Our 1U servers stand in shared data halls, where anyone in the aisle can pull out a drive.
We need a lockable front bezel that clips to the server's own ears, covers the drives and lets the cooling air through.

1. Quantity: 20,000 a year, from a plastics moulding and presswork shop. It assembles by hand, and its deburring tumbler can't take long pressings.
2. Space: no higher than a one-unit EIA-310 panel, 43.65 mm. It may stand at most 32 mm in front of the chassis and must stay between rack posts 450 mm apart.
3. Mounting: the ears' inner faces are 435 ±0.3 mm apart. Each ear has two slots, 3.4 mm high and 4.8 mm from front to back. Their centres lie 17.5 mm above and 9 mm below mid-height, 12.5 mm in front of the flat chassis face. Rack screws can't be used.
4. Removal: without tools, while the server runs. The release must need one finger and no more than 10 N. Pressing the bezel home must shut it.
5. Security: a key must block the release. Locked, the bezel must stay on under a 100 N pull anywhere along its length while a thumb works the release. The release itself must bear 100 N.
6. Air: the server gives off 500 W at an air temperature rise of 15 K. At least a quarter of the front must be open. Coarse dust must be caught, and whatever catches it must come out by hand for cleaning.
7. Status lights: four LEDs lie flush in the chassis face, 6 mm apart. The row's middle is 179.5 mm left of centre and 14.9 mm above mid-height. Each must show on the front as a lamp and as a second lit window that can take a symbol.
8. Mass: 200 g at most.
9. Environment: 5 to 35 °C. The shell must be rated UL 94 V-0 and any filter medium HF-1.
10. The front must carry a small badge.

## Design

**What the bezel has to hold and pass**

A 100 N pull has two bad places. At mid-length it bends the bezel over 435 mm: 100 × 435 / 4 = 10.9 Nm. At one end, at the height of a slot, a single fixing takes all 100 N. The air flow is 500 / (1.2 × 1005 × 15) = 0.028 m³/s, or 28 l/s.

**Staying in the ears**

1. *Fixed pins at the left, sprung pins at the right.* Sprung pins at both ends would need two hands, and two locks or a linkage over 400 mm long. With fixed pins at the left, one finger frees the right end, which swings forward before the left end unhooks.

2. *Pins 3 mm high, 4.4 mm deep and 3 mm long.* They have 0.2 mm of play a side in the slots. The extra depth lies along the pull. With all 100 N on one fixed pin, 2.4 mm from the wall, bending is 100 × 2.4 / 6.6 = 36 MPa, against a yield of about 55. The latch pins reach about 40 MPa where their ramp begins, against about 65 for acetal.

3. *An aluminium spine.* I estimate that the plastic shell alone would bow 15 mm under 100 N at mid-length and draw its pins in by 1.3 mm, enough to lose the ears in the worst case. A flanged 5052-H32 channel, 1.21 mm thick with flanges 12.5 mm deep, brings the estimates down to 5.8 and 0.3 mm. It weighs about 38 g. Steel of the same thickness would add about 70 g and break the 200 g limit.

**One finger to release, one key to forbid it**

4. *Grip and latch pins are one acetal slider.* It slides well on the shell, and a single moulding leaves no joint to work loose. Its stroke is 4 mm, so the pin tips finish 1 mm inside the shell's overall length. A 45° ramp on each pin's back lets the ear push the pin in when the bezel is pressed home.

5. *Two stainless coil springs.* Moulded plastic spring arms would save parts, but would relax if held bent for years. With 0.5 mm wire, a mean diameter of 4.5 mm and 11 active coils, each spring gives 70,000 × 0.5⁴ / (8 × 4.5³ × 11) = 0.55 N/mm. Fitted at 15 mm from 18 mm free, the pair gives 3.3 N at rest and 7.6 N at full stroke.

6. *The lock blocks the slider, not the ear.* A cam that hooked the ear would need the key at every removal. Here a stock 12 mm tubular cam lock turns a steel cam in front of the slider's tail. The cam's nose is an arc about the lock's axis, so a push on the grip can't turn it. Turned 90°, its flank becomes the stop for the 4 mm stroke.

7. *A steel plate holds the lock.* Its flatted hole stops a wrong key from turning the whole lock, and the nuts clamp steel instead of plastic that would creep.

**Air through a face that keeps hands out**

8. *27 hexagonal cells, 10 mm wide at a pitch of 14 mm.* Eight are cut short to leave room above them, and the two end cells are half open. About 55 cm² is open, so the air moves at 0.028 / 0.0055 = 5 m/s.

9. *Foam behind the cells.* It is black 25 ppi polyurethane, 4 mm thick, with over 4 mm of free space in front so that air spreads over it. The spine's one opening, 87 cm², lets air through at 3.2 m/s, while its rails carry the foam. With the bezel off, the foam is pinched out through that opening.

**Bringing four LEDs to the front**

10. *A clear polycarbonate light pipe.* Bare holes would show the LEDs only from nearly straight ahead. Each channel starts 1 mm from its LED and splits into a 2.2 mm symbol window and a 1.8 mm lamp. Dark ribs separate the channels behind the face.

**The shell**

11. *PC-ABS V0, 434 × 43 × 28 mm, with 2 mm walls.* The facets fall back at 45° above and below a flat band. The badge sits flush in the upper one. The top edge has a notch 51 mm wide, and a second sunk panel matches the one with the lights.

**Making**

- Shell: injection moulded in one cavity; at 40 s a shot, 20,000 take about 220 hours. Side cores form the left pins and the right pin holes. Walls have 1° of draft, ribs 0.5°, and the bars between cells are hollow behind.
- Slider: injection moulded, parted through the pins' axes and stepped at their ramps, so it needs no side cores.
- Light pipe: polished mould, gated on its bridge, away from the optical faces.
- Cam, lock plate and latch cover: blanked flat in compound dies and tumbled.
- Spine: progressive die. It is too long to tumble, so it is punched from the back and its burrs face the shell and foam, not the open back. Fingers that change the foam still reach round them, so the die also coins the edges of the opening and flanges smooth, at the cost of another station.
- Foam and badge film: cut on steel-rule dies.
- Springs: coiled.
- Bought: lock with two keys and two nuts, washers, an M2.5 cam screw, eleven 2.5 × 8 and three 2.5 × 6 thread-forming screws.

**Assembly**

1. Stick the badge into its recess.
2. Put the springs on the slider. With the shell face down, squeeze them against their seats, lower the slider in left of its place and let the pins through the end wall.
3. Clamp the lock to its plate between the two nuts, in a nest that holds it square. The flats allow 3° of play, which could cost 0.4 mm of stroke.
4. Screw in the lock plate, then fit cam, washers and screw.
5. Screw on the latch cover.
6. Lay in the light pipe and screw the spine over it. The two screws at the left are in round holes. The other six are in slots with 0.8 mm each way for shrinkage and heat.
7. Tuck in the foam, then try latch, lock and lights on a master chassis.

**Check against the brief**

1. Quantity and shop: met, with hand assembly and no long part to tumble.
2. Space: met. Height 43 mm of 43.65, depth 28 mm of 32, 440 mm over the pins between posts 450 mm apart.
3. Mounting: slots met, with 0.2 mm of play a side and no rack screws. Fit between the ears: missed in the heat. They can stand 434.7 mm apart, but a shell 0.5 mm long reaches 434 + 0.5 + 0.4 = 434.9 mm at 35 °C. The shell must be made shorter, and the latch pins' length worked out from that.
4. Removal: no tools and one finger on the grip, met. No wire joins the bezel to the server, which can run on. The springs ask 7.6 N at most, which leaves 2.4 N for friction: to be tested. It shuts when pressed; I estimate 15 N, to be tested.
5. Key blocks the release: met, with about 0.3 mm of play at the slider's middle. Pull with a thumb on the release: missed in the cold, otherwise to be tested. With a shell 0.5 mm short between the widest ears, the latch pins keep 3 − 1.8 float − 0.5 play − 0.3 bow = 0.4 mm of hold, all of it on their tapered tips. This is the design's thinnest margin: at 5 °C the shell shrinks about 0.4 mm against the ears and uses it up. The latch pins must therefore be made longer before release, with the grip's crest moved right and the slider's guides shortened, because the crest already all but touches its window when the slider is put in. How much longer has to be worked out together with the pins' bending and ramp, the stroke that draws them in and the 10 N allowed for it. The hold must also be tested cold. Release at 100 N: 43 MPa at the root of the grip's crest, against about 65; the whole load path is to be tested.
6. Open area: met, 55 cm² of 434 × 43 mm, or 29% against the 25% asked. Foam out by hand: met. Pressure loss and dust capture: to be tested; I estimate 22 Pa for clean foam. Its long edges are squeezed but nothing is sealed, so some dust will pass.
7. Lights: positions met, with four channels 6 mm apart about a middle 179.5 mm left and 14.9 mm up; both windows met. Brightness and stray light between channels are to be tested. The symbols are not yet printed.
8. Mass: met, 177 g of 200.
9. Environment: the spine's slots cover 5 to 35 °C, which takes about 0.25 of their 0.8 mm; the fit in the heat and the latch's hold in the cold are missed, as said under 3 and 5, and are to be tested once mended. Shell V-0 and foam HF-1 are specified, but the makers' grades are still to be chosen, with UL listings that cover the shell's 1.2 mm ribs and the 4 mm foam. The small acetal slider has no V-0 rating. Whether it counts as shell is a question for the buyer, still open; if it does, it needs a V-0 material, with its sliding and strength worked out again.
10. Badge: met, an oval of 19.5 × 9 mm.

The height of the lock's head and the length of its tail must be confirmed with the supplier before tools are cut. The model doesn't yet have the changes called for above: it still has the 434 mm shell and the short latch pins, with the grip's crest and the slider's guides as they were, and the lock's head and tail are at unconfirmed sizes.

design.py (build123d, millimetres) builds the pieces and their assembly, and ends with product, the parts list, where each made piece names the folder of its shop programs. Its other words: bodies: what moves as one, the first standing still; joins: how the copies of a body hold; joints: a tree, each at 0 in the pose drawn; after: joints that move first; holds_by: the pair that keeps a setting, or hand, or load; stops: copies that meet at the end of a range; springs: their two ends; order: each copy with the way it comes from, and how far; show: about six seconds of the product at work; stands: false if it is held, hung or bolted down; mounted: what a wall, door or bench holds; part_of: the larger machine; yearly: how many are made in a year; spec: the ratings, loads, sizes and flows of such a product; tools: tool points with their payload.

FILE: design.py
"""1U server front bezel with a sprung release, a key lock, a light pipe and a foam filter."""
from math import radians, sqrt, tan

from build123d import *


# Pieces are drawn as seen from the aisle: x to the right, y up, z from the rear rim toward the face.

# Shell
LENGTH, HEIGHT, CORNER_R, EDGE_R = 434, 43, 1, 0.8
DEPTH, WALL, RIB, INSIDE_R = 28, 2, 1.2, 0.5
DRAFT, RIB_DRAFT = 1, 0.5
PLAY, GUIDE_PLAY = 0.2, 0.15  # clearance a side: in general, and in the slider's guides
BAND = 18.5  # the flat between the two facets
BAND_END, PAD_X, BASE_X, LEDGE_X = 181, 189, 202.5, -214.5  # where the face steps down toward its ends
LEDGE_Y, WEB_Y, PAD_Y, BASE_Y = 13.5, 14, 15, 19  # where these steps run out into the facets
NOTCH_X, NOTCH_L, NOTCH_H = -108, 51, 4.5


def level(y):
    """The z of the facet at height y."""
    return DEPTH + BAND / 2 - abs(y)


LEDGE_Z, WEB_Z, PAD_Z, BASE_Z = level(LEDGE_Y), level(WEB_Y), level(PAD_Y), level(BASE_Y)
SEAT_Z = WEB_Z - WALL  # the back of the cells' rims
INSIDE_Y = HEIGHT / 2 - WALL - 2 * PLAY  # half the height of slider and cover

# Vents
CELLS, CELL_PITCH, CELL_X0 = 27, 14, -205.5
CELL_W, CELL_TIP = 10, 18
VENT_Y, SHORT_Y = 11.75, 7.5
SHORT_CELLS, NOTCH_CELLS = (1, 2, 3, 13, 14, 15, 16, 26), (6, 7, 8)
CELL_RIM, TIP_SINK = 1.3, 1
CELL_X = [CELL_X0 + i * CELL_PITCH for i in range(CELLS)]

# Pins for the server's rack ears, to no standard; the ears stand 435 +-0.3 apart and have slots of 3.4 (high) x 4.8
PIN_D, PIN_OUT, PIN_Y = 3, 3, (17.5, -9)
PIN_DEPTH, PIN_Z, PIN_ROOT_R = 4.4, 12.5, 0.5  # oblong along the pull, and near the body's neutral axis
PIN_TAPER, PIN_FRONT_TAPER = 0.8, 0.3  # lead-in at the tip, less on the side that bears a pull

# Sunk panels and badge on the upper facet; the left panel carries the indicators
PANEL_X, PANEL_Y = (-179.5, 167.5), (11.5, 20)
PANEL_FOOT, PANEL_TOP = 26, 32.5
PANEL_ANGLE, PANEL_SINK = 35, 0.3
FILM, FILM_GAP = 0.3, 0.4
BADGE_X, BADGE_Y, BADGE_L, BADGE_H, BADGE_TILT = (CELL_X[14] + CELL_X[15]) / 2, 15.3, 19.5, 9, 8
BADGE_SEAT = Plane((BADGE_X, BADGE_Y, level(BADGE_Y)), x_dir=(1, 0, 0), z_dir=(0, 1, 1)).offset(-FILM)

# Filter, and the flanged frame that carries it and stiffens the body
FOAM, FOAM_Y, FOAM_X = 4, 19, -212  # its long edges are squeezed between the facets and the frame
FRAME_X, FRAME_Y, FRAME_Z = (-214, 164), 19, 13
FRAME_T, FRAME_R, FLANGE_H = 1.21, 1.25, 12.5
FRAME_SLIP = 0.8  # each way in its slots, for shrinkage and heat
OPENING_X, OPENING_Y, EAR_Y, EAR_L = (-207, 158), 13, 9.5, 8  # the frame's one opening, and the ears for its screws
FLAT_Y = FRAME_Y - FRAME_T - FRAME_R  # where the flanges' bends begin
PARTITION_X = 163

# Light pipe
LAMPS, LAMP_PITCH = 4, 6
NIBS = ((16.5, 2.2), (13.3, 1.8))  # height and diameter: symbol window, lamp
ROD_Y, ROD_W, ROD_H, ROD_Z, NIB_L = 14.9, 3.2, 5.6, 1, 3.2
BRIDGE_W, BRIDGE_T = 1.6, 1.2
BAFFLE_L, BAFFLE_Z = LAMPS * LAMP_PITCH + RIB, FRAME_Z + BRIDGE_T

# Release slider
WINDOW_X, WINDOW_H, WINDOW_R = 189.5, 22, 3
CREST_X, CREST_H = (195, 198), 12.5
SLIDER_WALL, STROKE = 1.6, 4
COVER_GAP = 0.3  # more than the pins' play, so that a pull goes into the end wall
TAIL_X, TAIL_Y, HEAD_X = 188.5, 12, 203
END_X = LENGTH / 2 - WALL - PIN_Z * tan(radians(DRAFT))  # the end wall, which stops the slider

# Return springs
SPRING_D, SPRING_WIRE, SPRING_COILS, SPRING_FITTED, SPRING_FREE = 5, 0.5, 11, 15, 18
SPRING_Y, SPIGOT_D, SPIGOT_L = 16.3, 3.6, 8
SPRING_X = HEAD_X - SPRING_FITTED

# Miniature tubular cam lock of the stock 12 mm size: head 15, barrel M12 x 1 with 10.5 across flats, panel hole 12 to 12.3 with flats of 10.7 to 11
LOCK_X, LOCK_FACE_D, KEYWAY_D, POST_D, TUMBLERS, TUMBLER_D = 176, 10.5, 7, 3.4, 6, 1.4
LOCK_HEAD_D, LOCK_HEAD_H, LOCK_RIM, LOCK_Z = 15, 4, 1, 22.25  # the head lies behind the face
LOCK_D, LOCK_FLATS, LOCK_L, LOCK_STOP, LOCK_TURN, LOCK_FIT = 12, 10.5, 10, 1, 90, 0.1
SPINDLE_D, STEM_D, STEM_FLATS, STEM_TAIL, PLUG_Z, PLUG_FIT = 6.4, 5, 4, 1.7, (0, 2), 0.05
NUT_AF, NUT_H = 14, 3  # the lock's own panel nuts, one on each side of the plate
CAM_SCREW_D, CAM_SCREW_L = 2.5, 6  # ISO 7045
WASHER_BORE, WASHER_D, WASHER_T = 2.7, 5.5, 0.4  # DIN 6798 M2.5
WIDE_WASHER_D, WIDE_WASHER_T = 8, 0.8  # DIN 9021 M2.5
CAM_T, CAM_W, CAM_R, CAM_GAP = 1.9, 11, 2, 0.25
CAM_REACH, CAM_FLANK = TAIL_X - LOCK_X - CAM_GAP, TAIL_X - LOCK_X - STROKE
CAM_Z = LOCK_Z - LOCK_L - LOCK_STOP - CAM_T

# Lock plate and latch cover
PLATE_W, PLATE_H, PLATE_T, PLATE_R = 18, 25.4, 1.21, 1.5
PLATE_HOLE_D, PLATE_HOLE_FLATS = 12.1, 10.8  # the lock's panel hole
PLATE_Z = LOCK_Z - NUT_H
COVER_X, COVER_Z, COVER_T = (181, 214.5), 9, 1.21

# Thread-forming screws and their bosses
SCREW_D, SCREW_L, PLATE_SCREW_L, SCREW_HOLE, PILOT_D, BOSS_D = 2.5, 8, 6, 2.9, 2, 5
FRAME_SCREW_X, FRAME_SCREW_Y = [CELL_X[i] + CELL_PITCH / 2 for i in (0, 9, 16, 24)], 12.7
FRAME_SCREWS = [(x, s * FRAME_SCREW_Y) for x in FRAME_SCREW_X for s in (1, -1)]
SEAT_SCREW_X, SEAT_SCREW_Y, FORK_X = 185, 15.5, 209  # the bosses on the springs' seats and in the slider's fork
COVER_SCREWS = [(SEAT_SCREW_X, SEAT_SCREW_Y), (SEAT_SCREW_X, -SEAT_SCREW_Y), (FORK_X, 0)]
PLATE_SCREW_X, PLATE_SCREW_Y = 5.7, 9.4  # from the lock's axis
PLATE_SCREWS = [(LOCK_X + i * PLATE_SCREW_X, j * PLATE_SCREW_Y) for i, j in ((1, 1), (1, -1), (-1, -1))]
BOSSES = (FRAME_Z, FRAME_SCREWS), (COVER_Z, COVER_SCREWS), (PLATE_Z, PLATE_SCREWS)


def at_z(z):
    return Plane.XY.offset(z)


def panel_level(y):
    """The z of a sunk panel's floor at height y."""
    return level(PANEL_Y[1]) - PANEL_SINK + (PANEL_Y[1] - y) * tan(radians(PANEL_ANGLE))


def drafted(amount, angle=DRAFT, mode=Mode.ADD):
    """Extrudes the last sketch along z with draft: it narrows on its way, or widens if the angle is negative."""
    prisms = extrude(amount=amount, mode=Mode.PRIVATE).solids()
    root = Plane(prisms[0].faces().sort_by(Axis.Z)[0 if amount > 0 else -1].center(), z_dir=(0, 0, amount))
    add([p.draft(p.faces() - p.faces().filter_by(Plane.XY), root, angle) for p in prisms], mode=mode)


def box(x0, x1, y0, y1):
    return [(x0, y0), (x1, y0), (x1, y1), (x0, y1)]


def outline(inset):
    """The corners of the bezel's outline with its notch, moved in by inset."""
    x, y = LENGTH / 2 - inset, HEIGHT / 2 - inset
    mouth = NOTCH_L / 2 + inset * tan(radians(45 / 2))
    notch = [(mouth, y), (mouth - NOTCH_H, y - NOTCH_H), (NOTCH_H - mouth, y - NOTCH_H), (-mouth, y)]
    return [(-x, -y), (x, -y), (x, y), *((NOTCH_X + u, v) for u, v in notch), (-x, y)]


def hexagon(grow=0):
    x, y = CELL_W / 2 + grow, BAND / 2 + grow / 4
    tip = CELL_TIP + 2 * grow
    return [(0, -tip), (x, -y), (x, y), (0, tip), (-x, y), (-x, -y)]


def vent(i):
    """The opening of cell i about the cell's middle: x0, x1, y0, y1. The two end cells are half open."""
    half = CELL_PITCH / 2
    return 0 if i == 0 else -half, 0 if i == CELLS - 1 else half, -VENT_Y, SHORT_Y if i in SHORT_CELLS else VENT_Y


def lamp_x(middle):
    return [middle + (i - (LAMPS - 1) / 2) * LAMP_PITCH for i in range(LAMPS)]


def flatted(d, flats):
    with BuildSketch() as shape:
        Circle(d / 2)
        Rectangle(2 * d, flats, mode=Mode.INTERSECT)
    return shape.sketch


def panels(inset):
    """What the two sunk panels take from the face, or with inset from the room behind it."""
    (y0, y1), foot, top = PANEL_Y, PANEL_FOOT / 2, PANEL_TOP / 2
    floor = Plane((0, y1, panel_level(y1)), z_dir=(0, tan(radians(PANEL_ANGLE)), 1)).offset(-inset)
    with BuildPart() as pockets:
        with BuildSketch(at_z(DEPTH)) as plan:
            with Locations([(x, 0) for x in PANEL_X]):
                Polygon((-foot, y0), (foot, y0), (top, y1), (-top, y1), align=None)
            fillet(plan.vertices(), EDGE_R)
            if inset:
                offset(amount=CELL_RIM)
        drafted(-DEPTH)
        split(bisect_by=floor)
    return pockets.part


def form(inset):
    """The faceted block of the body, or with inset the room inside it."""
    far, lean = LENGTH / 2 + 10, 0.2
    steps = [(-far, -10), (far, -10), (far, BASE_Z), (BASE_X + lean, BASE_Z), (BASE_X, PAD_Z), (PAD_X, PAD_Z),
             (BAND_END, DEPTH), (CELL_X0 + lean, DEPTH), (CELL_X0, LEDGE_Z), (LEDGE_X + lean, LEDGE_Z), (LEDGE_X, BASE_Z), (-far, BASE_Z)]
    ridge, sunk = level(0) - inset * sqrt(2), panels(inset)
    with BuildPart() as block:
        with BuildSketch() as plan:
            Polygon(*outline(inset), align=None)
            if not inset:
                fillet(plan.vertices(), CORNER_R)
        drafted(DEPTH)
        with BuildSketch(Plane.YZ):
            Polygon((-ridge - 1, -1), (ridge + 1, -1), (0, ridge), align=None)
        extrude(amount=far, both=True, mode=Mode.INTERSECT)
        with BuildSketch(Plane.XZ):
            Polygon(*steps, align=None)
            if inset:
                offset(amount=-inset, kind=Kind.INTERSECTION)
        extrude(amount=HEIGHT, both=True, mode=Mode.INTERSECT)
        skirt = [f for f in block.faces() if f.bounding_box().min.Z < PLAY]
        fillet([e for f in skirt for e in f.edges() if e.bounding_box().min.Z > PLAY], INSIDE_R if inset else EDGE_R)
        add(sunk, mode=Mode.SUBTRACT)
    return block.part


def hollow():
    """The room behind the face, less all ribs and bosses that stand in it"""
    skirt, room_form = HEIGHT / 2 - WALL / 2, form(WALL)
    with BuildPart() as room:
        add(room_form)
        # Rims round the cells; the bars between them stay hollow
        with BuildSketch(at_z(SEAT_Z)):
            with Locations([(x, 0) for x in CELL_X]):
                Polygon(*hexagon(CELL_RIM), align=None)
            with Locations([(CELL_X[i], 0) for i in SHORT_CELLS]):
                Polygon(*box(-CELL_PITCH / 2, CELL_PITCH / 2, SHORT_Y + CELL_RIM, HEIGHT), align=None, mode=Mode.SUBTRACT)
        drafted(DEPTH - SEAT_Z, -DRAFT, Mode.SUBTRACT)
        # Collar that centres the lock's head, and room for its cone
        with BuildSketch(at_z(LOCK_Z + PLAY)):
            with Locations((LOCK_X, 0)):
                Circle(LOCK_HEAD_D / 2 + LOCK_FIT + RIB)
                Circle(LOCK_HEAD_D / 2 + LOCK_FIT, mode=Mode.SUBTRACT)
        drafted(DEPTH - LOCK_Z, -RIB_DRAFT, Mode.SUBTRACT)
        with Locations((LOCK_X, 0, LOCK_Z + LOCK_HEAD_H)):
            Cone(LOCK_HEAD_D / 2, LOCK_FACE_D / 2 + PLAY, LOCK_HEAD_H - LOCK_RIM - PLAY, align=(Align.CENTER, Align.CENTER, Align.MAX))
        # Partition between filter and latch, and the bosses
        with BuildSketch(at_z(FRAME_Z)):
            Polygon(*box(PARTITION_X - RIB, PARTITION_X, -skirt, skirt), align=None)
        drafted(DEPTH, -RIB_DRAFT, Mode.SUBTRACT)
        for z, places in BOSSES:
            with BuildSketch(at_z(z)):
                with Locations(places):
                    Circle(BOSS_D / 2)
            drafted(DEPTH, -RIB_DRAFT, Mode.SUBTRACT)
        # Baffles between the light channels
        with BuildSketch(at_z(BAFFLE_Z)):
            with Locations((PANEL_X[0], ROD_Y - ROD_H / 2)), GridLocations(LAMP_PITCH, 0, LAMPS + 1, 1):
                Rectangle(RIB, skirt - ROD_Y + ROD_H / 2, align=(Align.CENTER, Align.MIN))
        drafted(DEPTH, -RIB_DRAFT, Mode.SUBTRACT)
        # Slider guides with the springs' seats, and a roof over each spring
        guide, guide_end = TAIL_Y + GUIDE_PLAY, HEAD_X - STROKE - WALL
        with BuildSketch(at_z(COVER_Z)):
            Polygon(*box(SPRING_X - RIB, guide_end, guide, guide + RIB), align=None)
            Polygon(*box(SPRING_X - RIB, SPRING_X, guide, skirt), align=None)
            mirror(about=Plane.XZ)
        drafted(DEPTH, -RIB_DRAFT, Mode.SUBTRACT)
        with BuildSketch(at_z(PIN_Z + SPRING_D / 2 + 2 * PLAY)):
            with Locations((SPRING_X - RIB / 2, SPRING_Y), (SPRING_X - RIB / 2, -SPRING_Y)):
                Rectangle(SPRING_FITTED / 2, RIB, align=(Align.MIN, Align.CENTER))
        drafted(DEPTH, -RIB_DRAFT, Mode.SUBTRACT)
    return room.part


def pilots():
    """The holes in the bosses, cored into the wall so that the face doesn't sink"""
    limit = form(0.7 * WALL)
    with BuildPart() as holes:
        for z, places in BOSSES:
            with BuildSketch(at_z(z)):
                with Locations(places):
                    Circle(PILOT_D / 2)
            drafted(DEPTH, RIB_DRAFT)
        add(limit, mode=Mode.INTERSECT)
    return holes.part


def cell(i):
    """What cell i takes from the face: a hexagonal pocket with blind tips and an open middle."""
    x0, x1, y0, y1 = vent(i)
    sill, tip_z = WEB_Y - TIP_SINK, level(CELL_TIP) - TIP_SINK
    with BuildPart() as pocket:
        with BuildSketch(Plane.YZ):
            Polygon((-CELL_TIP, tip_z), (-sill, WEB_Z), (sill, WEB_Z), (CELL_TIP, tip_z), (CELL_TIP, DEPTH), (-CELL_TIP, DEPTH), align=None)
        extrude(amount=CELL_PITCH / 2, both=True)
        with BuildSketch(at_z(WEB_Z)):
            Polygon(*box(x0, x1, y0, VENT_Y), align=None)
        drafted(-WALL)
        with BuildSketch(at_z(DEPTH)) as mouth:
            Polygon(*hexagon(), align=None)
            if i in SHORT_CELLS + NOTCH_CELLS:
                Polygon(*box(-CELL_W, CELL_W, y1, HEIGHT), align=None, mode=Mode.SUBTRACT)
            fillet(mouth.vertices(), EDGE_R)
        drafted(tip_z - DEPTH, mode=Mode.INTERSECT)
    return Pos(CELL_X[i], 0) * pocket.part


def pin():
    """An ear pin along x, from inside the end wall to its tapered tip; x = 0 is the body's end."""
    tip_depth = PIN_DEPTH - PIN_TAPER - PIN_FRONT_TAPER
    with BuildPart() as rod:
        with BuildSketch(Plane.YZ.offset(PIN_OUT - PIN_TAPER)) as shank:
            SlotOverall(PIN_DEPTH, PIN_D, rotation=90)
        with BuildSketch(Plane.YZ.offset(PIN_OUT)):
            with Locations((0, (PIN_TAPER - PIN_FRONT_TAPER) / 2)):
                SlotOverall(tip_depth, PIN_D - 2 * PIN_TAPER, rotation=90)
        loft()
        extrude(shank.sketch, amount=PIN_OUT - PIN_TAPER + WALL + 2 * PLAY, dir=(-1, 0, 0))
    return rod.part


def latch_holes():
    """Where the latch pins pass the right end wall."""
    with BuildPart() as holes:
        with BuildSketch(Plane.YZ.offset(END_X - PLAY)):
            with Locations([(y, PIN_Z) for y in PIN_Y]):
                SlotOverall(PIN_DEPTH + 2 * GUIDE_PLAY, PIN_D + 2 * GUIDE_PLAY, rotation=90)
        extrude(amount=2 * WALL)
    return holes.part


def make_body():
    outside, room, holes, cells = form(0), hollow(), pilots(), [cell(i) for i in range(CELLS)]
    ear_pin, pin_holes = pin(), latch_holes()
    with BuildPart() as body:
        add(outside)
        # Fixed pins at the left, blended at their roots
        with Locations([Location((-LENGTH / 2, y, PIN_Z), (0, 0, 180)) for y in PIN_Y]):
            add(ear_pin)
        end_face = body.faces().filter_by(lambda f: len(f.inner_wires()) == len(PIN_Y)).sort_by(Axis.X)[0]
        fillet([e for w in end_face.inner_wires() for e in w.edges()], PIN_ROOT_R)
        add(room, mode=Mode.SUBTRACT)
        add([holes, pin_holes, *cells], mode=Mode.SUBTRACT)
        # Recess for the badge
        with BuildSketch(BADGE_SEAT):
            Ellipse(BADGE_L / 2 + FILM_GAP, BADGE_H / 2 + FILM_GAP, rotation=BADGE_TILT)
        extrude(amount=WALL, dir=(0, 0, 1), mode=Mode.SUBTRACT)
        # Holes for the light pipe's nibs; the upper row's symbols are plain round windows
        with BuildSketch(at_z(BAFFLE_Z)):
            for y, d in NIBS:
                with Locations((PANEL_X[0], y)), GridLocations(LAMP_PITCH, 0, LAMPS, 1):
                    Circle(d / 2 + PLAY)
        drafted(DEPTH, -RIB_DRAFT, Mode.SUBTRACT)
        # Window for the lock's face
        with BuildSketch(at_z(LOCK_Z + LOCK_HEAD_H)):
            with Locations((LOCK_X, 0)):
                Circle(LOCK_FACE_D / 2 + PLAY)
        drafted(WALL, -DRAFT, Mode.SUBTRACT)
        # Window for the grip
        with BuildSketch(at_z(BASE_Z - WALL)) as window:
            Polygon(*box(WINDOW_X, BASE_X + PLAY, -WINDOW_H / 2, WINDOW_H / 2), align=None)
            fillet(window.vertices().group_by(Axis.X)[0], WINDOW_R)
        drafted(DEPTH, -DRAFT, Mode.SUBTRACT)
    return body.part


def slider_plan():
    """Tail, head and fork of the slider at its parting"""
    with BuildSketch() as plan:
        Polygon(*box(TAIL_X, HEAD_X, -TAIL_Y, TAIL_Y), align=None)
        Polygon(*box(HEAD_X, END_X, -INSIDE_Y, INSIDE_Y), align=None)
        with Locations((FORK_X + BOSS_D, 0)):
            SlotCenterToCenter(2 * BOSS_D, BOSS_D + 3 * PLAY, mode=Mode.SUBTRACT)
    return plan.sketch


def lead_in():
    """What the 45 degree ramp takes from the latch pins' backs, from inside the body's end to their tips; the rack ear pushes them in by it"""
    start, back, run = END_X + WALL, PIN_Z - PIN_DEPTH / 2, PIN_OUT + 2 * PLAY
    with BuildPart() as wedge:
        with BuildSketch(Plane.XZ):
            Polygon((start - PLAY, back - PLAY), (start + 2 * run, back - PLAY), (start + run, back + run), align=None)
        extrude(amount=HEIGHT / 2, both=True)
    return wedge.part


def grip_pyramid(foot_z, inset):
    """The faceted foot of the grip, on a plinth that rises from foot_z and fills the window; with inset the room inside it."""
    foot = box(WINDOW_X - PLAY + inset, BASE_X - PLAY - inset, inset + PLAY - WINDOW_H / 2, WINDOW_H / 2 - PLAY - inset)
    crest = box(*CREST_X, -CREST_H / 2, CREST_H / 2)
    with BuildPart() as pyramid:
        for z, corners in ((BASE_Z, foot), (PAD_Z - WALL - PLAY, crest)):
            with BuildSketch(at_z(z - inset)) as section:
                Polygon(*corners, align=None)
                fillet(section.vertices(), EDGE_R)
        loft()
        add(pyramid.faces().sort_by(Axis.Z)[0])
        drafted(foot_z + inset - BASE_Z, -DRAFT)
    return pyramid.part


def slider_hollow():
    """The slider is cored out from behind, but for a rib that backs the tail where the cam bears"""
    plan, rear, ceiling = slider_plan(), COVER_Z + COVER_GAP, BASE_Z - WALL - PLAY - SLIDER_WALL
    dome = grip_pyramid(ceiling, SLIDER_WALL)
    with BuildPart() as room:
        with BuildSketch(at_z(rear)):
            add(plan)
            offset(amount=-SLIDER_WALL, kind=Kind.INTERSECTION)
        drafted(ceiling - rear)
        fillet(room.faces().sort_by(Axis.Z)[-1].edges(), INSIDE_R)
        add(dome)
        with BuildSketch(at_z(rear)):
            Polygon(*box(TAIL_X, FORK_X, -RIB / 2, RIB / 2), align=None)
        drafted(DEPTH, -RIB_DRAFT, Mode.SUBTRACT)
    return room.part

def make_release_slider():
    """Grip and both latch pins in one moulding."""
    rear, deck = COVER_Z + COVER_GAP, BASE_Z - WALL - PLAY
    plan, pyramid, room, latch_pin, ramp = slider_plan(), grip_pyramid(deck, 0), slider_hollow(), pin(), lead_in()
    with BuildPart() as slider:
        for z in (deck, rear):
            with BuildSketch(at_z(PIN_Z)):
                add(plan)
            drafted(z - PIN_Z)
        ends = slider.edges().group_by(Axis.Z)[-1].filter_by(Axis.X).sort_by(Axis.Y)
        chamfer([ends[0], ends[-1]], SLIDER_WALL)  # clears the facets
        fillet(slider.edges().group_by(Axis.Z)[-1].filter_by(Axis.Y).group_by(Axis.X)[-1], INSIDE_R)
        # The crest rises to the level of the face, with upright flanks to push and to pull by
        add(pyramid)
        crest = slider.faces().sort_by(Axis.Z)[-1]
        add(crest)
        drafted(DEPTH - crest.center().Z)
        fillet(slider.edges().group_by(Axis.Z)[-1], EDGE_R / 2)
        # Latch pins
        with Locations([(LENGTH / 2, y, PIN_Z) for y in PIN_Y]):
            add(latch_pin)
        add([room, ramp], mode=Mode.SUBTRACT)
        # Cross-shaped spigots for the springs
        with BuildSketch(Plane.YZ.offset(HEAD_X + SLIDER_WALL / 2)):
            with Locations((SPRING_Y, PIN_Z), (-SPRING_Y, PIN_Z)):
                SlotOverall(SPIGOT_D, RIB)
                SlotOverall(SPIGOT_D, RIB, rotation=90)
        extrude(amount=-SPIGOT_L - SLIDER_WALL / 2)
    return slider.part

def light_channel():
    """Twin rods that take the light of one LED of the server, then part and taper into the two nibs in the face."""
    twins = [(0, ROD_Y + s * (ROD_H - ROD_W) / 2) for s in (1, -1)]
    with BuildPart() as channel:
        with BuildSketch(at_z(BAFFLE_Z)):
            with Locations(twins):
                Circle(ROD_W / 2)
        drafted(ROD_Z - BAFFLE_Z, RIB_DRAFT)
        for root, (y, d) in zip(twins, NIBS):
            for z, at, r in ((BAFFLE_Z, root, ROD_W / 2), (panel_level(y) - NIB_L, (0, y), d / 2)):
                with BuildSketch(at_z(z)) as section:
                    with Locations(at):
                        Circle(r)
            loft()
            add(section.sketch.face())
            drafted(NIB_L, RIB_DRAFT)
    return channel.part


def make_light_pipe():
    """Four channels on a bridge."""
    channel = light_channel()
    with BuildPart() as pipe:
        with BuildSketch(at_z(BAFFLE_Z)):
            with Locations((0, ROD_Y)):
                Rectangle(BAFFLE_L, BRIDGE_W)
        drafted(-BRIDGE_T)
        with GridLocations(LAMP_PITCH, 0, LAMPS, 1):
            add(channel)
    return pipe.part


def make_badge():
    """A plain self-adhesive oval."""
    with BuildPart() as badge:
        with BuildSketch():
            Ellipse(BADGE_L / 2, BADGE_H / 2)
        extrude(amount=FILM)
    return badge.part


def bite(x0, x1, edge, y, lean=0):
    """Corners of a step from an edge in to height y, between x0 and x1; its flanks lean outward."""
    return [(x0 - lean, edge), (x0, y), (x1, y), (x1 + lean, edge)]


def filter_outline():
    """Corners of the foam, relieved for the bosses, the light pipe and the notch"""
    x1, half = PARTITION_X - RIB - PLAY, BOSS_D / 2 + PLAY
    low, notch = FRAME_SCREW_Y - half, NOTCH_L / 2 - NOTCH_H + WALL
    bottom = [p for x in FRAME_SCREW_X for p in bite(x - half, x + half, -FOAM_Y, -low)]
    top = bite(FRAME_SCREW_X[0] - half, PANEL_X[0] + BAFFLE_L / 2 + PLAY, FOAM_Y, low)
    top += bite(NOTCH_X - notch, NOTCH_X + notch, FOAM_Y, FRAME_Y - NOTCH_H, NOTCH_H)
    top += [p for x in FRAME_SCREW_X[1:] for p in bite(x - half, x + half, FOAM_Y, low)]
    return [(FOAM_X, -FOAM_Y), *bottom, (x1, -FOAM_Y), (x1, FOAM_Y), *top[::-1], (FOAM_X, FOAM_Y)]


def make_air_filter():
    """Open-cell foam, clear of the vents so that all of it passes air. It is pinched out through the frame's opening and tucked back by hand.
    Drawn as cut, into the facets and the frame that squeeze its edges."""
    with BuildPart() as foam:
        with BuildSketch() as plan:
            Polygon(*filter_outline(), align=None)
            fillet(plan.vertices(), CORNER_R)
        extrude(amount=FOAM)
    return foam.part


def frame_notch():
    """Corners of the frame's top edge round the notch, from the upper flange's end leftward"""
    (flange_x, _), *rest = outline(HEIGHT / 2 - FRAME_Y)[3:7]
    return [(flange_x, FLAT_Y), *rest]


def frame_opening():
    """Corners of the frame's opening; the foam lies on the rails round it"""
    (x0, x1), half, lean = OPENING_X, EAR_L / 2, OPENING_Y - EAR_Y
    left, second, *others = FRAME_SCREW_X

    def ear(start, end, y=EAR_Y):
        return bite(start - half, end + half, OPENING_Y, y, lean)

    ears = [p for x in others for p in ear(x, x)]
    bottom = ear(x0 + half, left)[1:] + ear(second, second) + ears
    top = ear(x0 + half, PANEL_X[0] + BAFFLE_L / 2, SHORT_Y)[1:] + ear(NOTCH_X - NOTCH_L / 2, second) + ears
    return [*((x, -y) for x, y in bottom), (x1, -OPENING_Y), (x1, OPENING_Y), *top[::-1]]


def make_filter_frame():
    """A channel that stays in the body: its flanges keep a pull from bowing the bezel off its pins"""
    (x0, x1), notch = FRAME_X, frame_notch()
    with BuildPart() as frame:
        with BuildSketch() as plan:
            Polygon((x0, -FLAT_Y), (x1, -FLAT_Y), (x1, FLAT_Y), *notch, (x0, FRAME_Y), align=None)
            Polygon(*frame_opening(), align=None, mode=Mode.SUBTRACT)
            fillet(plan.vertices().filter_by(lambda v: abs(abs(v.Y) - FLAT_Y) > PLAY), CORNER_R)
            with Locations(FRAME_SCREWS[:2]):  # fixed beside the light pipe, slotted elsewhere
                Circle(SCREW_HOLE / 2, mode=Mode.SUBTRACT)
            with Locations(FRAME_SCREWS[2:]):
                SlotCenterToCenter(2 * FRAME_SLIP, SCREW_HOLE, mode=Mode.SUBTRACT)
            with Locations((PANEL_X[0], ROD_Y)), GridLocations(LAMP_PITCH, 0, LAMPS, 1):
                SlotOverall(ROD_H + 2 * PLAY, ROD_W + 2 * PLAY, rotation=90, mode=Mode.SUBTRACT)
        extrude(amount=-FRAME_T)
        # The lower flange runs the whole length, the upper one from the notch
        for side, start in ((-1, x0), (1, notch[0][0])):
            with BuildSketch(Plane.YZ.offset(start)):
                with Locations((0, -FLANGE_H)):
                    RectangleRounded(2 * FRAME_Y, 2 * FLANGE_H, FRAME_R + FRAME_T)
                    RectangleRounded(2 * (FRAME_Y - FRAME_T), 2 * (FLANGE_H - FRAME_T), FRAME_R, mode=Mode.SUBTRACT)
                Polygon(*box(*sorted((side * FLAT_Y, side * HEIGHT)), -FLANGE_H, FRAME_T), align=None, mode=Mode.INTERSECT)
            extrude(amount=x1 - start)
        fillet(frame.edges().group_by(Axis.Z)[0].filter_by(Axis.Y), CORNER_R)
    return frame.part


def make_latch_cover():
    """Keeps the slider and its springs in their guides"""
    with BuildPart() as cover:
        with BuildSketch() as plan:
            Polygon(*box(*COVER_X, -INSIDE_Y, INSIDE_Y), align=None)
            fillet(plan.vertices(), PLATE_R)
            with Locations(COVER_SCREWS):
                Circle(SCREW_HOLE / 2, mode=Mode.SUBTRACT)
        extrude(amount=COVER_T)
    return cover.part


def make_lock_plate():
    """Carries the lock between its two nuts, and keys it by its flats"""
    hole = flatted(PLATE_HOLE_D, PLATE_HOLE_FLATS)
    with BuildPart() as plate:
        with BuildSketch():
            with Locations((LOCK_X, 0)):
                RectangleRounded(PLATE_W, PLATE_H, PLATE_R)
                add(hole, mode=Mode.SUBTRACT)
            with Locations(PLATE_SCREWS):
                Circle(SCREW_HOLE / 2, mode=Mode.SUBTRACT)
        extrude(amount=PLATE_T)
    return plate.part


def make_lock_cam():
    """Locked, its nose blocks the slider: an arc about the lock's axis, so a push can't turn it. Unlocked, its flank ends the stroke"""
    hole = flatted(STEM_D + LOCK_FIT, STEM_FLATS + LOCK_FIT)
    with BuildPart() as cam:
        with BuildSketch() as plan:
            Circle(CAM_REACH)
            Polygon(*box(-CAM_W / 2, 2 * CAM_REACH, -CAM_W / 2, CAM_FLANK), align=None, mode=Mode.INTERSECT)
            fillet(plan.vertices().filter_by(lambda v: abs(v.Y) > CAM_R), CAM_R)
            add(hole, mode=Mode.SUBTRACT)
        extrude(amount=CAM_T)
    return cam.part


def make_return_spring():
    with BuildPart() as spring:
        with BuildSketch():
            Circle(SPRING_D / 2)
            Circle(SPRING_D / 2 - SPRING_WIRE, mode=Mode.SUBTRACT)
        extrude(amount=SPRING_FITTED)
    return spring.part


def make_lock_housing():
    barrel = flatted(LOCK_D, LOCK_FLATS)
    with BuildPart() as housing:
        with BuildSketch(Plane.XZ):  # the head is bevelled down to its face
            Polygon((0, 0), (LOCK_HEAD_D / 2, 0), (LOCK_HEAD_D / 2, LOCK_RIM), (LOCK_FACE_D / 2, LOCK_HEAD_H), (0, LOCK_HEAD_H), align=None)
        revolve(axis=Axis.Z)
        extrude(barrel, amount=-LOCK_L)
        with BuildSketch(at_z(-LOCK_L)):  # stop lug
            add(barrel)
            Rectangle(LOCK_D, LOCK_D, align=(Align.MIN, Align.CENTER), mode=Mode.SUBTRACT)
        extrude(amount=PLAY - LOCK_STOP)
        with Locations((0, 0, LOCK_HEAD_H)):
            CounterBoreHole(SPINDLE_D / 2 + PLUG_FIT, KEYWAY_D / 2, LOCK_HEAD_H - PLUG_Z[0])
    return housing.part


def make_lock_plug():
    tail, shoulder, (back_z, face_z) = flatted(STEM_D, STEM_FLATS), -LOCK_L - LOCK_STOP, PLUG_Z
    with BuildPart() as plug:
        with BuildSketch(at_z(back_z)):
            Circle(KEYWAY_D / 2 - PLUG_FIT)
        extrude(amount=face_z - back_z)
        with BuildSketch(at_z(face_z)):
            with PolarLocations((KEYWAY_D + POST_D) / 4, TUMBLERS):
                Circle(TUMBLER_D / 2)
        extrude(amount=-1, mode=Mode.SUBTRACT)
        with BuildSketch(at_z(face_z)):
            Circle(POST_D / 2)
            with Locations((0, POST_D / 2)):
                Rectangle(0.8, 1, mode=Mode.SUBTRACT)  # the key's drive slot
        extrude(amount=LOCK_HEAD_H - PLAY - face_z)
        # Spindle, stop dog and flatted tail
        with BuildSketch(at_z(back_z)):
            Circle(SPINDLE_D / 2)
        extrude(amount=shoulder - back_z)
        with BuildSketch(at_z(shoulder)):
            Circle(LOCK_FLATS / 2 - PLUG_FIT)
            Rectangle(LOCK_D, LOCK_D, align=Align.MIN, mode=Mode.INTERSECT)
        extrude(amount=LOCK_STOP - PLUG_FIT)
        with BuildSketch(at_z(shoulder)):
            add(tail)
        extrude(amount=-STEM_TAIL)
        with BuildSketch(at_z(shoulder - STEM_TAIL)):
            Circle(CAM_SCREW_D / 2)
        extrude(amount=CAM_SCREW_L, mode=Mode.SUBTRACT)
    return plug.part


def make_lock_nut():
    with BuildPart() as nut:
        with BuildSketch():
            RegularPolygon(NUT_AF / 2, 6, major_radius=False, rotation=30)
            Circle(LOCK_D / 2, mode=Mode.SUBTRACT)
        extrude(amount=NUT_H)
    return nut.part


def washer(d, t):
    with BuildPart() as ring:
        with BuildSketch():
            Circle(d / 2)
            Circle(WASHER_BORE / 2, mode=Mode.SUBTRACT)
        extrude(amount=t)
    return ring.part


def make_cam_washer():
    """Pressed flat and without its teeth"""
    return washer(WASHER_D, WASHER_T)


def make_wide_washer():
    return washer(WIDE_WASHER_D, WIDE_WASHER_T)


def pan_screw(d, length, head_d, head_h):
    with BuildPart() as screw:
        with BuildSketch():
            Circle(head_d / 2)
        extrude(amount=head_h)
        fillet(screw.edges().sort_by(Axis.Z)[-1], head_h / 2)
        with BuildSketch():
            Circle(d / 2)
        extrude(amount=-length)
        with BuildSketch(at_z(head_h)):
            Rectangle(d, d / 4)
            Rectangle(d / 4, d)
        extrude(amount=-head_h / 2, mode=Mode.SUBTRACT)
    return screw.part


def make_screw(length=SCREW_L):
    return pan_screw(SCREW_D, length, 4.8, 2.07)


def make_cam_screw():
    return pan_screw(CAM_SCREW_D, CAM_SCREW_L, 5, 2.1)


UPRIGHT = Location((0, 0, HEIGHT / 2), (90, 0, 0))
FROM_BEHIND = Rot(180, 0, 0)


def place(x, y, z):
    return UPRIGHT * Pos(x, y, z)


def point(x, y, z):
    return [x, -z, y + HEIGHT / 2]


if __name__ == "__main__":
    screw, plate_screw, nut, spring = make_screw(), make_screw(PLATE_SCREW_L), make_lock_nut(), make_return_spring()
    assembly = Compound(children=[
        UPRIGHT * make_body(),  # Body-1
        UPRIGHT * make_release_slider(),  # Release slider-1
        *[place(SPRING_X, y, PIN_Z) * Rot(0, 90, 0) * spring for y in (SPRING_Y, -SPRING_Y)],  # Return spring
        place(LOCK_X, 0, LOCK_Z) * make_lock_housing(),  # Lock housing-1
        place(LOCK_X, 0, LOCK_Z) * make_lock_plug(),  # Lock plug-1
        *[place(LOCK_X, 0, z) * FROM_BEHIND * nut for z in (LOCK_Z, PLATE_Z - PLATE_T)],  # Lock nut
        place(0, 0, PLATE_Z - PLATE_T) * make_lock_plate(),  # Lock plate-1
        *[place(x, y, PLATE_Z - PLATE_T) * FROM_BEHIND * plate_screw for x, y in PLATE_SCREWS],  # Plate screw
        place(LOCK_X, 0, CAM_Z) * make_lock_cam(),  # Lock cam-1
        place(LOCK_X, 0, CAM_Z) * FROM_BEHIND * make_wide_washer(),  # Wide washer-1
        place(LOCK_X, 0, CAM_Z - WIDE_WASHER_T) * FROM_BEHIND * make_cam_washer(),  # Cam washer-1
        place(LOCK_X, 0, CAM_Z - WIDE_WASHER_T - WASHER_T) * FROM_BEHIND * make_cam_screw(),  # Cam screw-1
        place(0, 0, COVER_Z - COVER_T) * make_latch_cover(),  # Latch cover-1
        *[place(x, y, COVER_Z - COVER_T) * FROM_BEHIND * screw for x, y in COVER_SCREWS],  # Cover screw
        place(PANEL_X[0], 0, 0) * make_light_pipe(),  # Light pipe-1
        place(0, 0, FRAME_Z - PLAY) * make_air_filter(),  # Air filter-1
        place(0, 0, FRAME_Z) * make_filter_frame(),  # Filter frame-1
        *[place(x, y, FRAME_Z - FRAME_T) * FROM_BEHIND * screw for x, y in FRAME_SCREWS],  # Frame screw
        UPRIGHT * BADGE_SEAT.location * Rot(0, 0, BADGE_TILT) * make_badge(),  # Badge-1
    ])

FRONT, BACK = [0, -1, 0], [0, 1, 0]
LOCK = "miniature tubular cam lock M12 x 1, 10 long, quarter turn, pin tumblers, with two keys"  # the keys are not drawn
TAIL_END = -LOCK_L - LOCK_STOP - STEM_TAIL

product = {
    "name": "1U server front bezel",
    "yearly": 20000,
    "part_of": "1U rack server",
    "stands": False,
    "mounted": ["Body-1"],  # it hangs on four pins in the server's ears, two of which are the slider's
    "pieces": {
        "Body": {"folder": "body", "material": "PC-ABS V0", "finish": "#333435 plastic"},
        "Release slider": {"folder": "release_slider", "material": "acetal (POM)", "finish": "#6e2a30 plastic"},
        "Return spring": {"folder": "return_spring", "material": "stainless steel 304", "finish": "stainless steel"},
        "Lock cam": {"folder": "lock_cam", "material": "steel DC01", "finish": "zinc steel"},
        "Lock plate": {"folder": "lock_plate", "material": "galvanised steel DX51D", "finish": "zinc steel"},
        "Latch cover": {"folder": "latch_cover", "material": "galvanised steel DX51D", "finish": "zinc steel"},
        "Light pipe": {"folder": "light_pipe", "material": "PC", "finish": "clear"},
        "Air filter": {"folder": "air_filter", "material": "foam", "finish": "#050505 open-cell foam"},  # reticulated polyurethane, 25 ppi, UL 94 HF-1
        "Filter frame": {"folder": "filter_frame", "material": "aluminium 5052-H32", "finish": "aluminium"},
        "Badge": {"folder": "badge", "material": "PC", "finish": "white plastic"},
        "Lock housing": {"bought": LOCK, "material": "zinc", "finish": "chrome", "grams": 8,
                         "threads": [{"male": True, "d": LOCK_D, "pitch": 1, "from": [0, 0, 0], "to": [0, 0, -LOCK_L]}]},
        "Lock plug": {"bought": LOCK, "material": "zinc", "finish": "nickel", "grams": 3,
                      "threads": [{"male": False, "d": CAM_SCREW_D, "pitch": 0.45, "from": [0, 0, TAIL_END], "to": [0, 0, TAIL_END + CAM_SCREW_L]}]},
        "Lock nut": {"bought": "panel nut M12 x 1, 14 across flats, supplied with the lock", "material": "steel", "finish": "zinc steel",
                     "threads": [{"male": False, "d": LOCK_D, "pitch": 1, "from": [0, 0, 0], "to": [0, 0, NUT_H]}]},
        "Wide washer": {"bought": "wide plain washer DIN 9021 M2.5", "material": "steel", "finish": "zinc steel"},
        "Cam washer": {"bought": "serrated lock washer DIN 6798 A M2.5", "material": "spring steel", "finish": "zinc steel"},
        "Cam screw": {"bought": "ISO7045 M2.5x6"},
        "Plate screw": {"bought": "TAPPING 2.5x6"},
        "Cover screw": {"bought": "TAPPING 2.5x8"},
        "Frame screw": {"bought": "TAPPING 2.5x8"},
    },
    "bodies": {"frame": ["Body-1"], "slider": ["Release slider-1"], "plug": ["Lock plug-1", "Lock cam-1", "Wide washer-1", "Cam washer-1", "Cam screw-1"]},
    "joins": [["Badge-1", "Body-1", "glue"]],
    "joints": [
        {"name": "lock", "type": "hinge", "on": "frame", "moves": "plug", "at": point(LOCK_X, 0, LOCK_Z), "axis": BACK,
         "range": [0, LOCK_TURN], "holds_by": ["Lock housing-1", "Lock plug-1"]},  # the lock's own pin tumblers
        {"name": "release", "type": "slide", "on": "frame", "moves": "slider", "at": point(CREST_X[0], 0, PIN_Z), "axis": [-1, 0, 0],
         "range": [0, STROKE], "after": {"lock": LOCK_TURN}},
    ],
    "stops": [
        {"joint": "lock", "at": 0, "between": ["Lock plug-1", "Lock housing-1"]},
        {"joint": "lock", "at": LOCK_TURN, "between": ["Lock plug-1", "Lock housing-1"]},
        {"joint": "release", "at": 0, "between": ["Release slider-1", "Body-1"]},
        {"joint": "release", "at": STROKE, "between": ["Release slider-1", "Lock cam-1"]},
    ],
    "springs": [{"copy": f"Return spring-{n}", "from": ["frame", point(SPRING_X, y, PIN_Z)], "to": ["slider", point(HEAD_X, y, PIN_Z)]}
                for n, y in ((1, SPRING_Y), (2, -SPRING_Y))],
    "order": [
        {"put": ["Body-1"]},
        {"put": ["Badge-1"], "from": [0, -1, 1], "travel": 20},
        {"group": "latch", "steps": [
            {"put": ["Release slider-1"]},
            {"put": ["Return spring-1", "Return spring-2"], "from": [-1, 0, 0], "travel": 20}]},
        {"put": ["@latch"], "path": [[END_X - LENGTH / 2 - PIN_OUT - PLAY, 0, 0], [0, 30, 0]]},  # the springs are squeezed against their seats
        {"group": "lock", "steps": [
            {"put": ["Lock housing-1", "Lock plug-1"]},
            {"put": ["Lock nut-1"], "from": BACK, "travel": 20},
            {"put": ["Lock plate-1"], "from": BACK, "travel": 20},
            {"put": ["Lock nut-2"], "from": BACK, "travel": 20}]},
        {"put": ["@lock"], "from": BACK, "travel": 30},
        {"put": [f"Plate screw-{n + 1}" for n in range(len(PLATE_SCREWS))], "from": BACK, "travel": 30},
        {"put": ["Lock cam-1"], "from": BACK, "travel": 30},
        {"put": ["Wide washer-1"], "from": BACK, "travel": 30},
        {"put": ["Cam washer-1"], "from": BACK, "travel": 30},
        {"put": ["Cam screw-1"], "from": BACK, "travel": 30},
        {"put": ["Latch cover-1"], "from": BACK, "travel": 30},
        {"put": [f"Cover screw-{n + 1}" for n in range(len(COVER_SCREWS))], "from": BACK, "travel": 30},
        {"put": ["Light pipe-1"], "from": BACK, "travel": 30},
        {"put": ["Filter frame-1"], "from": BACK, "travel": 30},
        {"put": [f"Frame screw-{n + 1}" for n in range(len(FRAME_SCREWS))], "from": BACK, "travel": 30},
        {"put": ["Air filter-1"], "from": BACK, "travel": 30},  # through the frame's opening, its edges tucked under the rails
    ],
    "show": [
        {"move": {"lock": LOCK_TURN}, "seconds": 1.5},
        {"move": {"release": STROKE}, "seconds": 1.5},
        {"move": {"release": 0}, "seconds": 1},
        {"move": {"lock": 0}, "seconds": 1.5},
    ],
    "spec": {
        "size": [LENGTH + 2 * PIN_OUT, DEPTH, HEIGHT],
        "grams": 177,
        "mates": [],  # pins and light pipe follow no standard
        # Once the key has unlocked it, the right end swings out first and the left pins then unhook
        "swap": {"pull": FRONT, "grip": "Release slider-1", "release": "release", "tools": False},
        "air": {"in": FRONT, "watts": 500, "rise": 15},  # the server's heat, moved by the server's fans
        "loads": [{"on": "Body-1", "newtons": 100, "way": FRONT}, {"joint": "release", "newtons": 100}],
    },
}
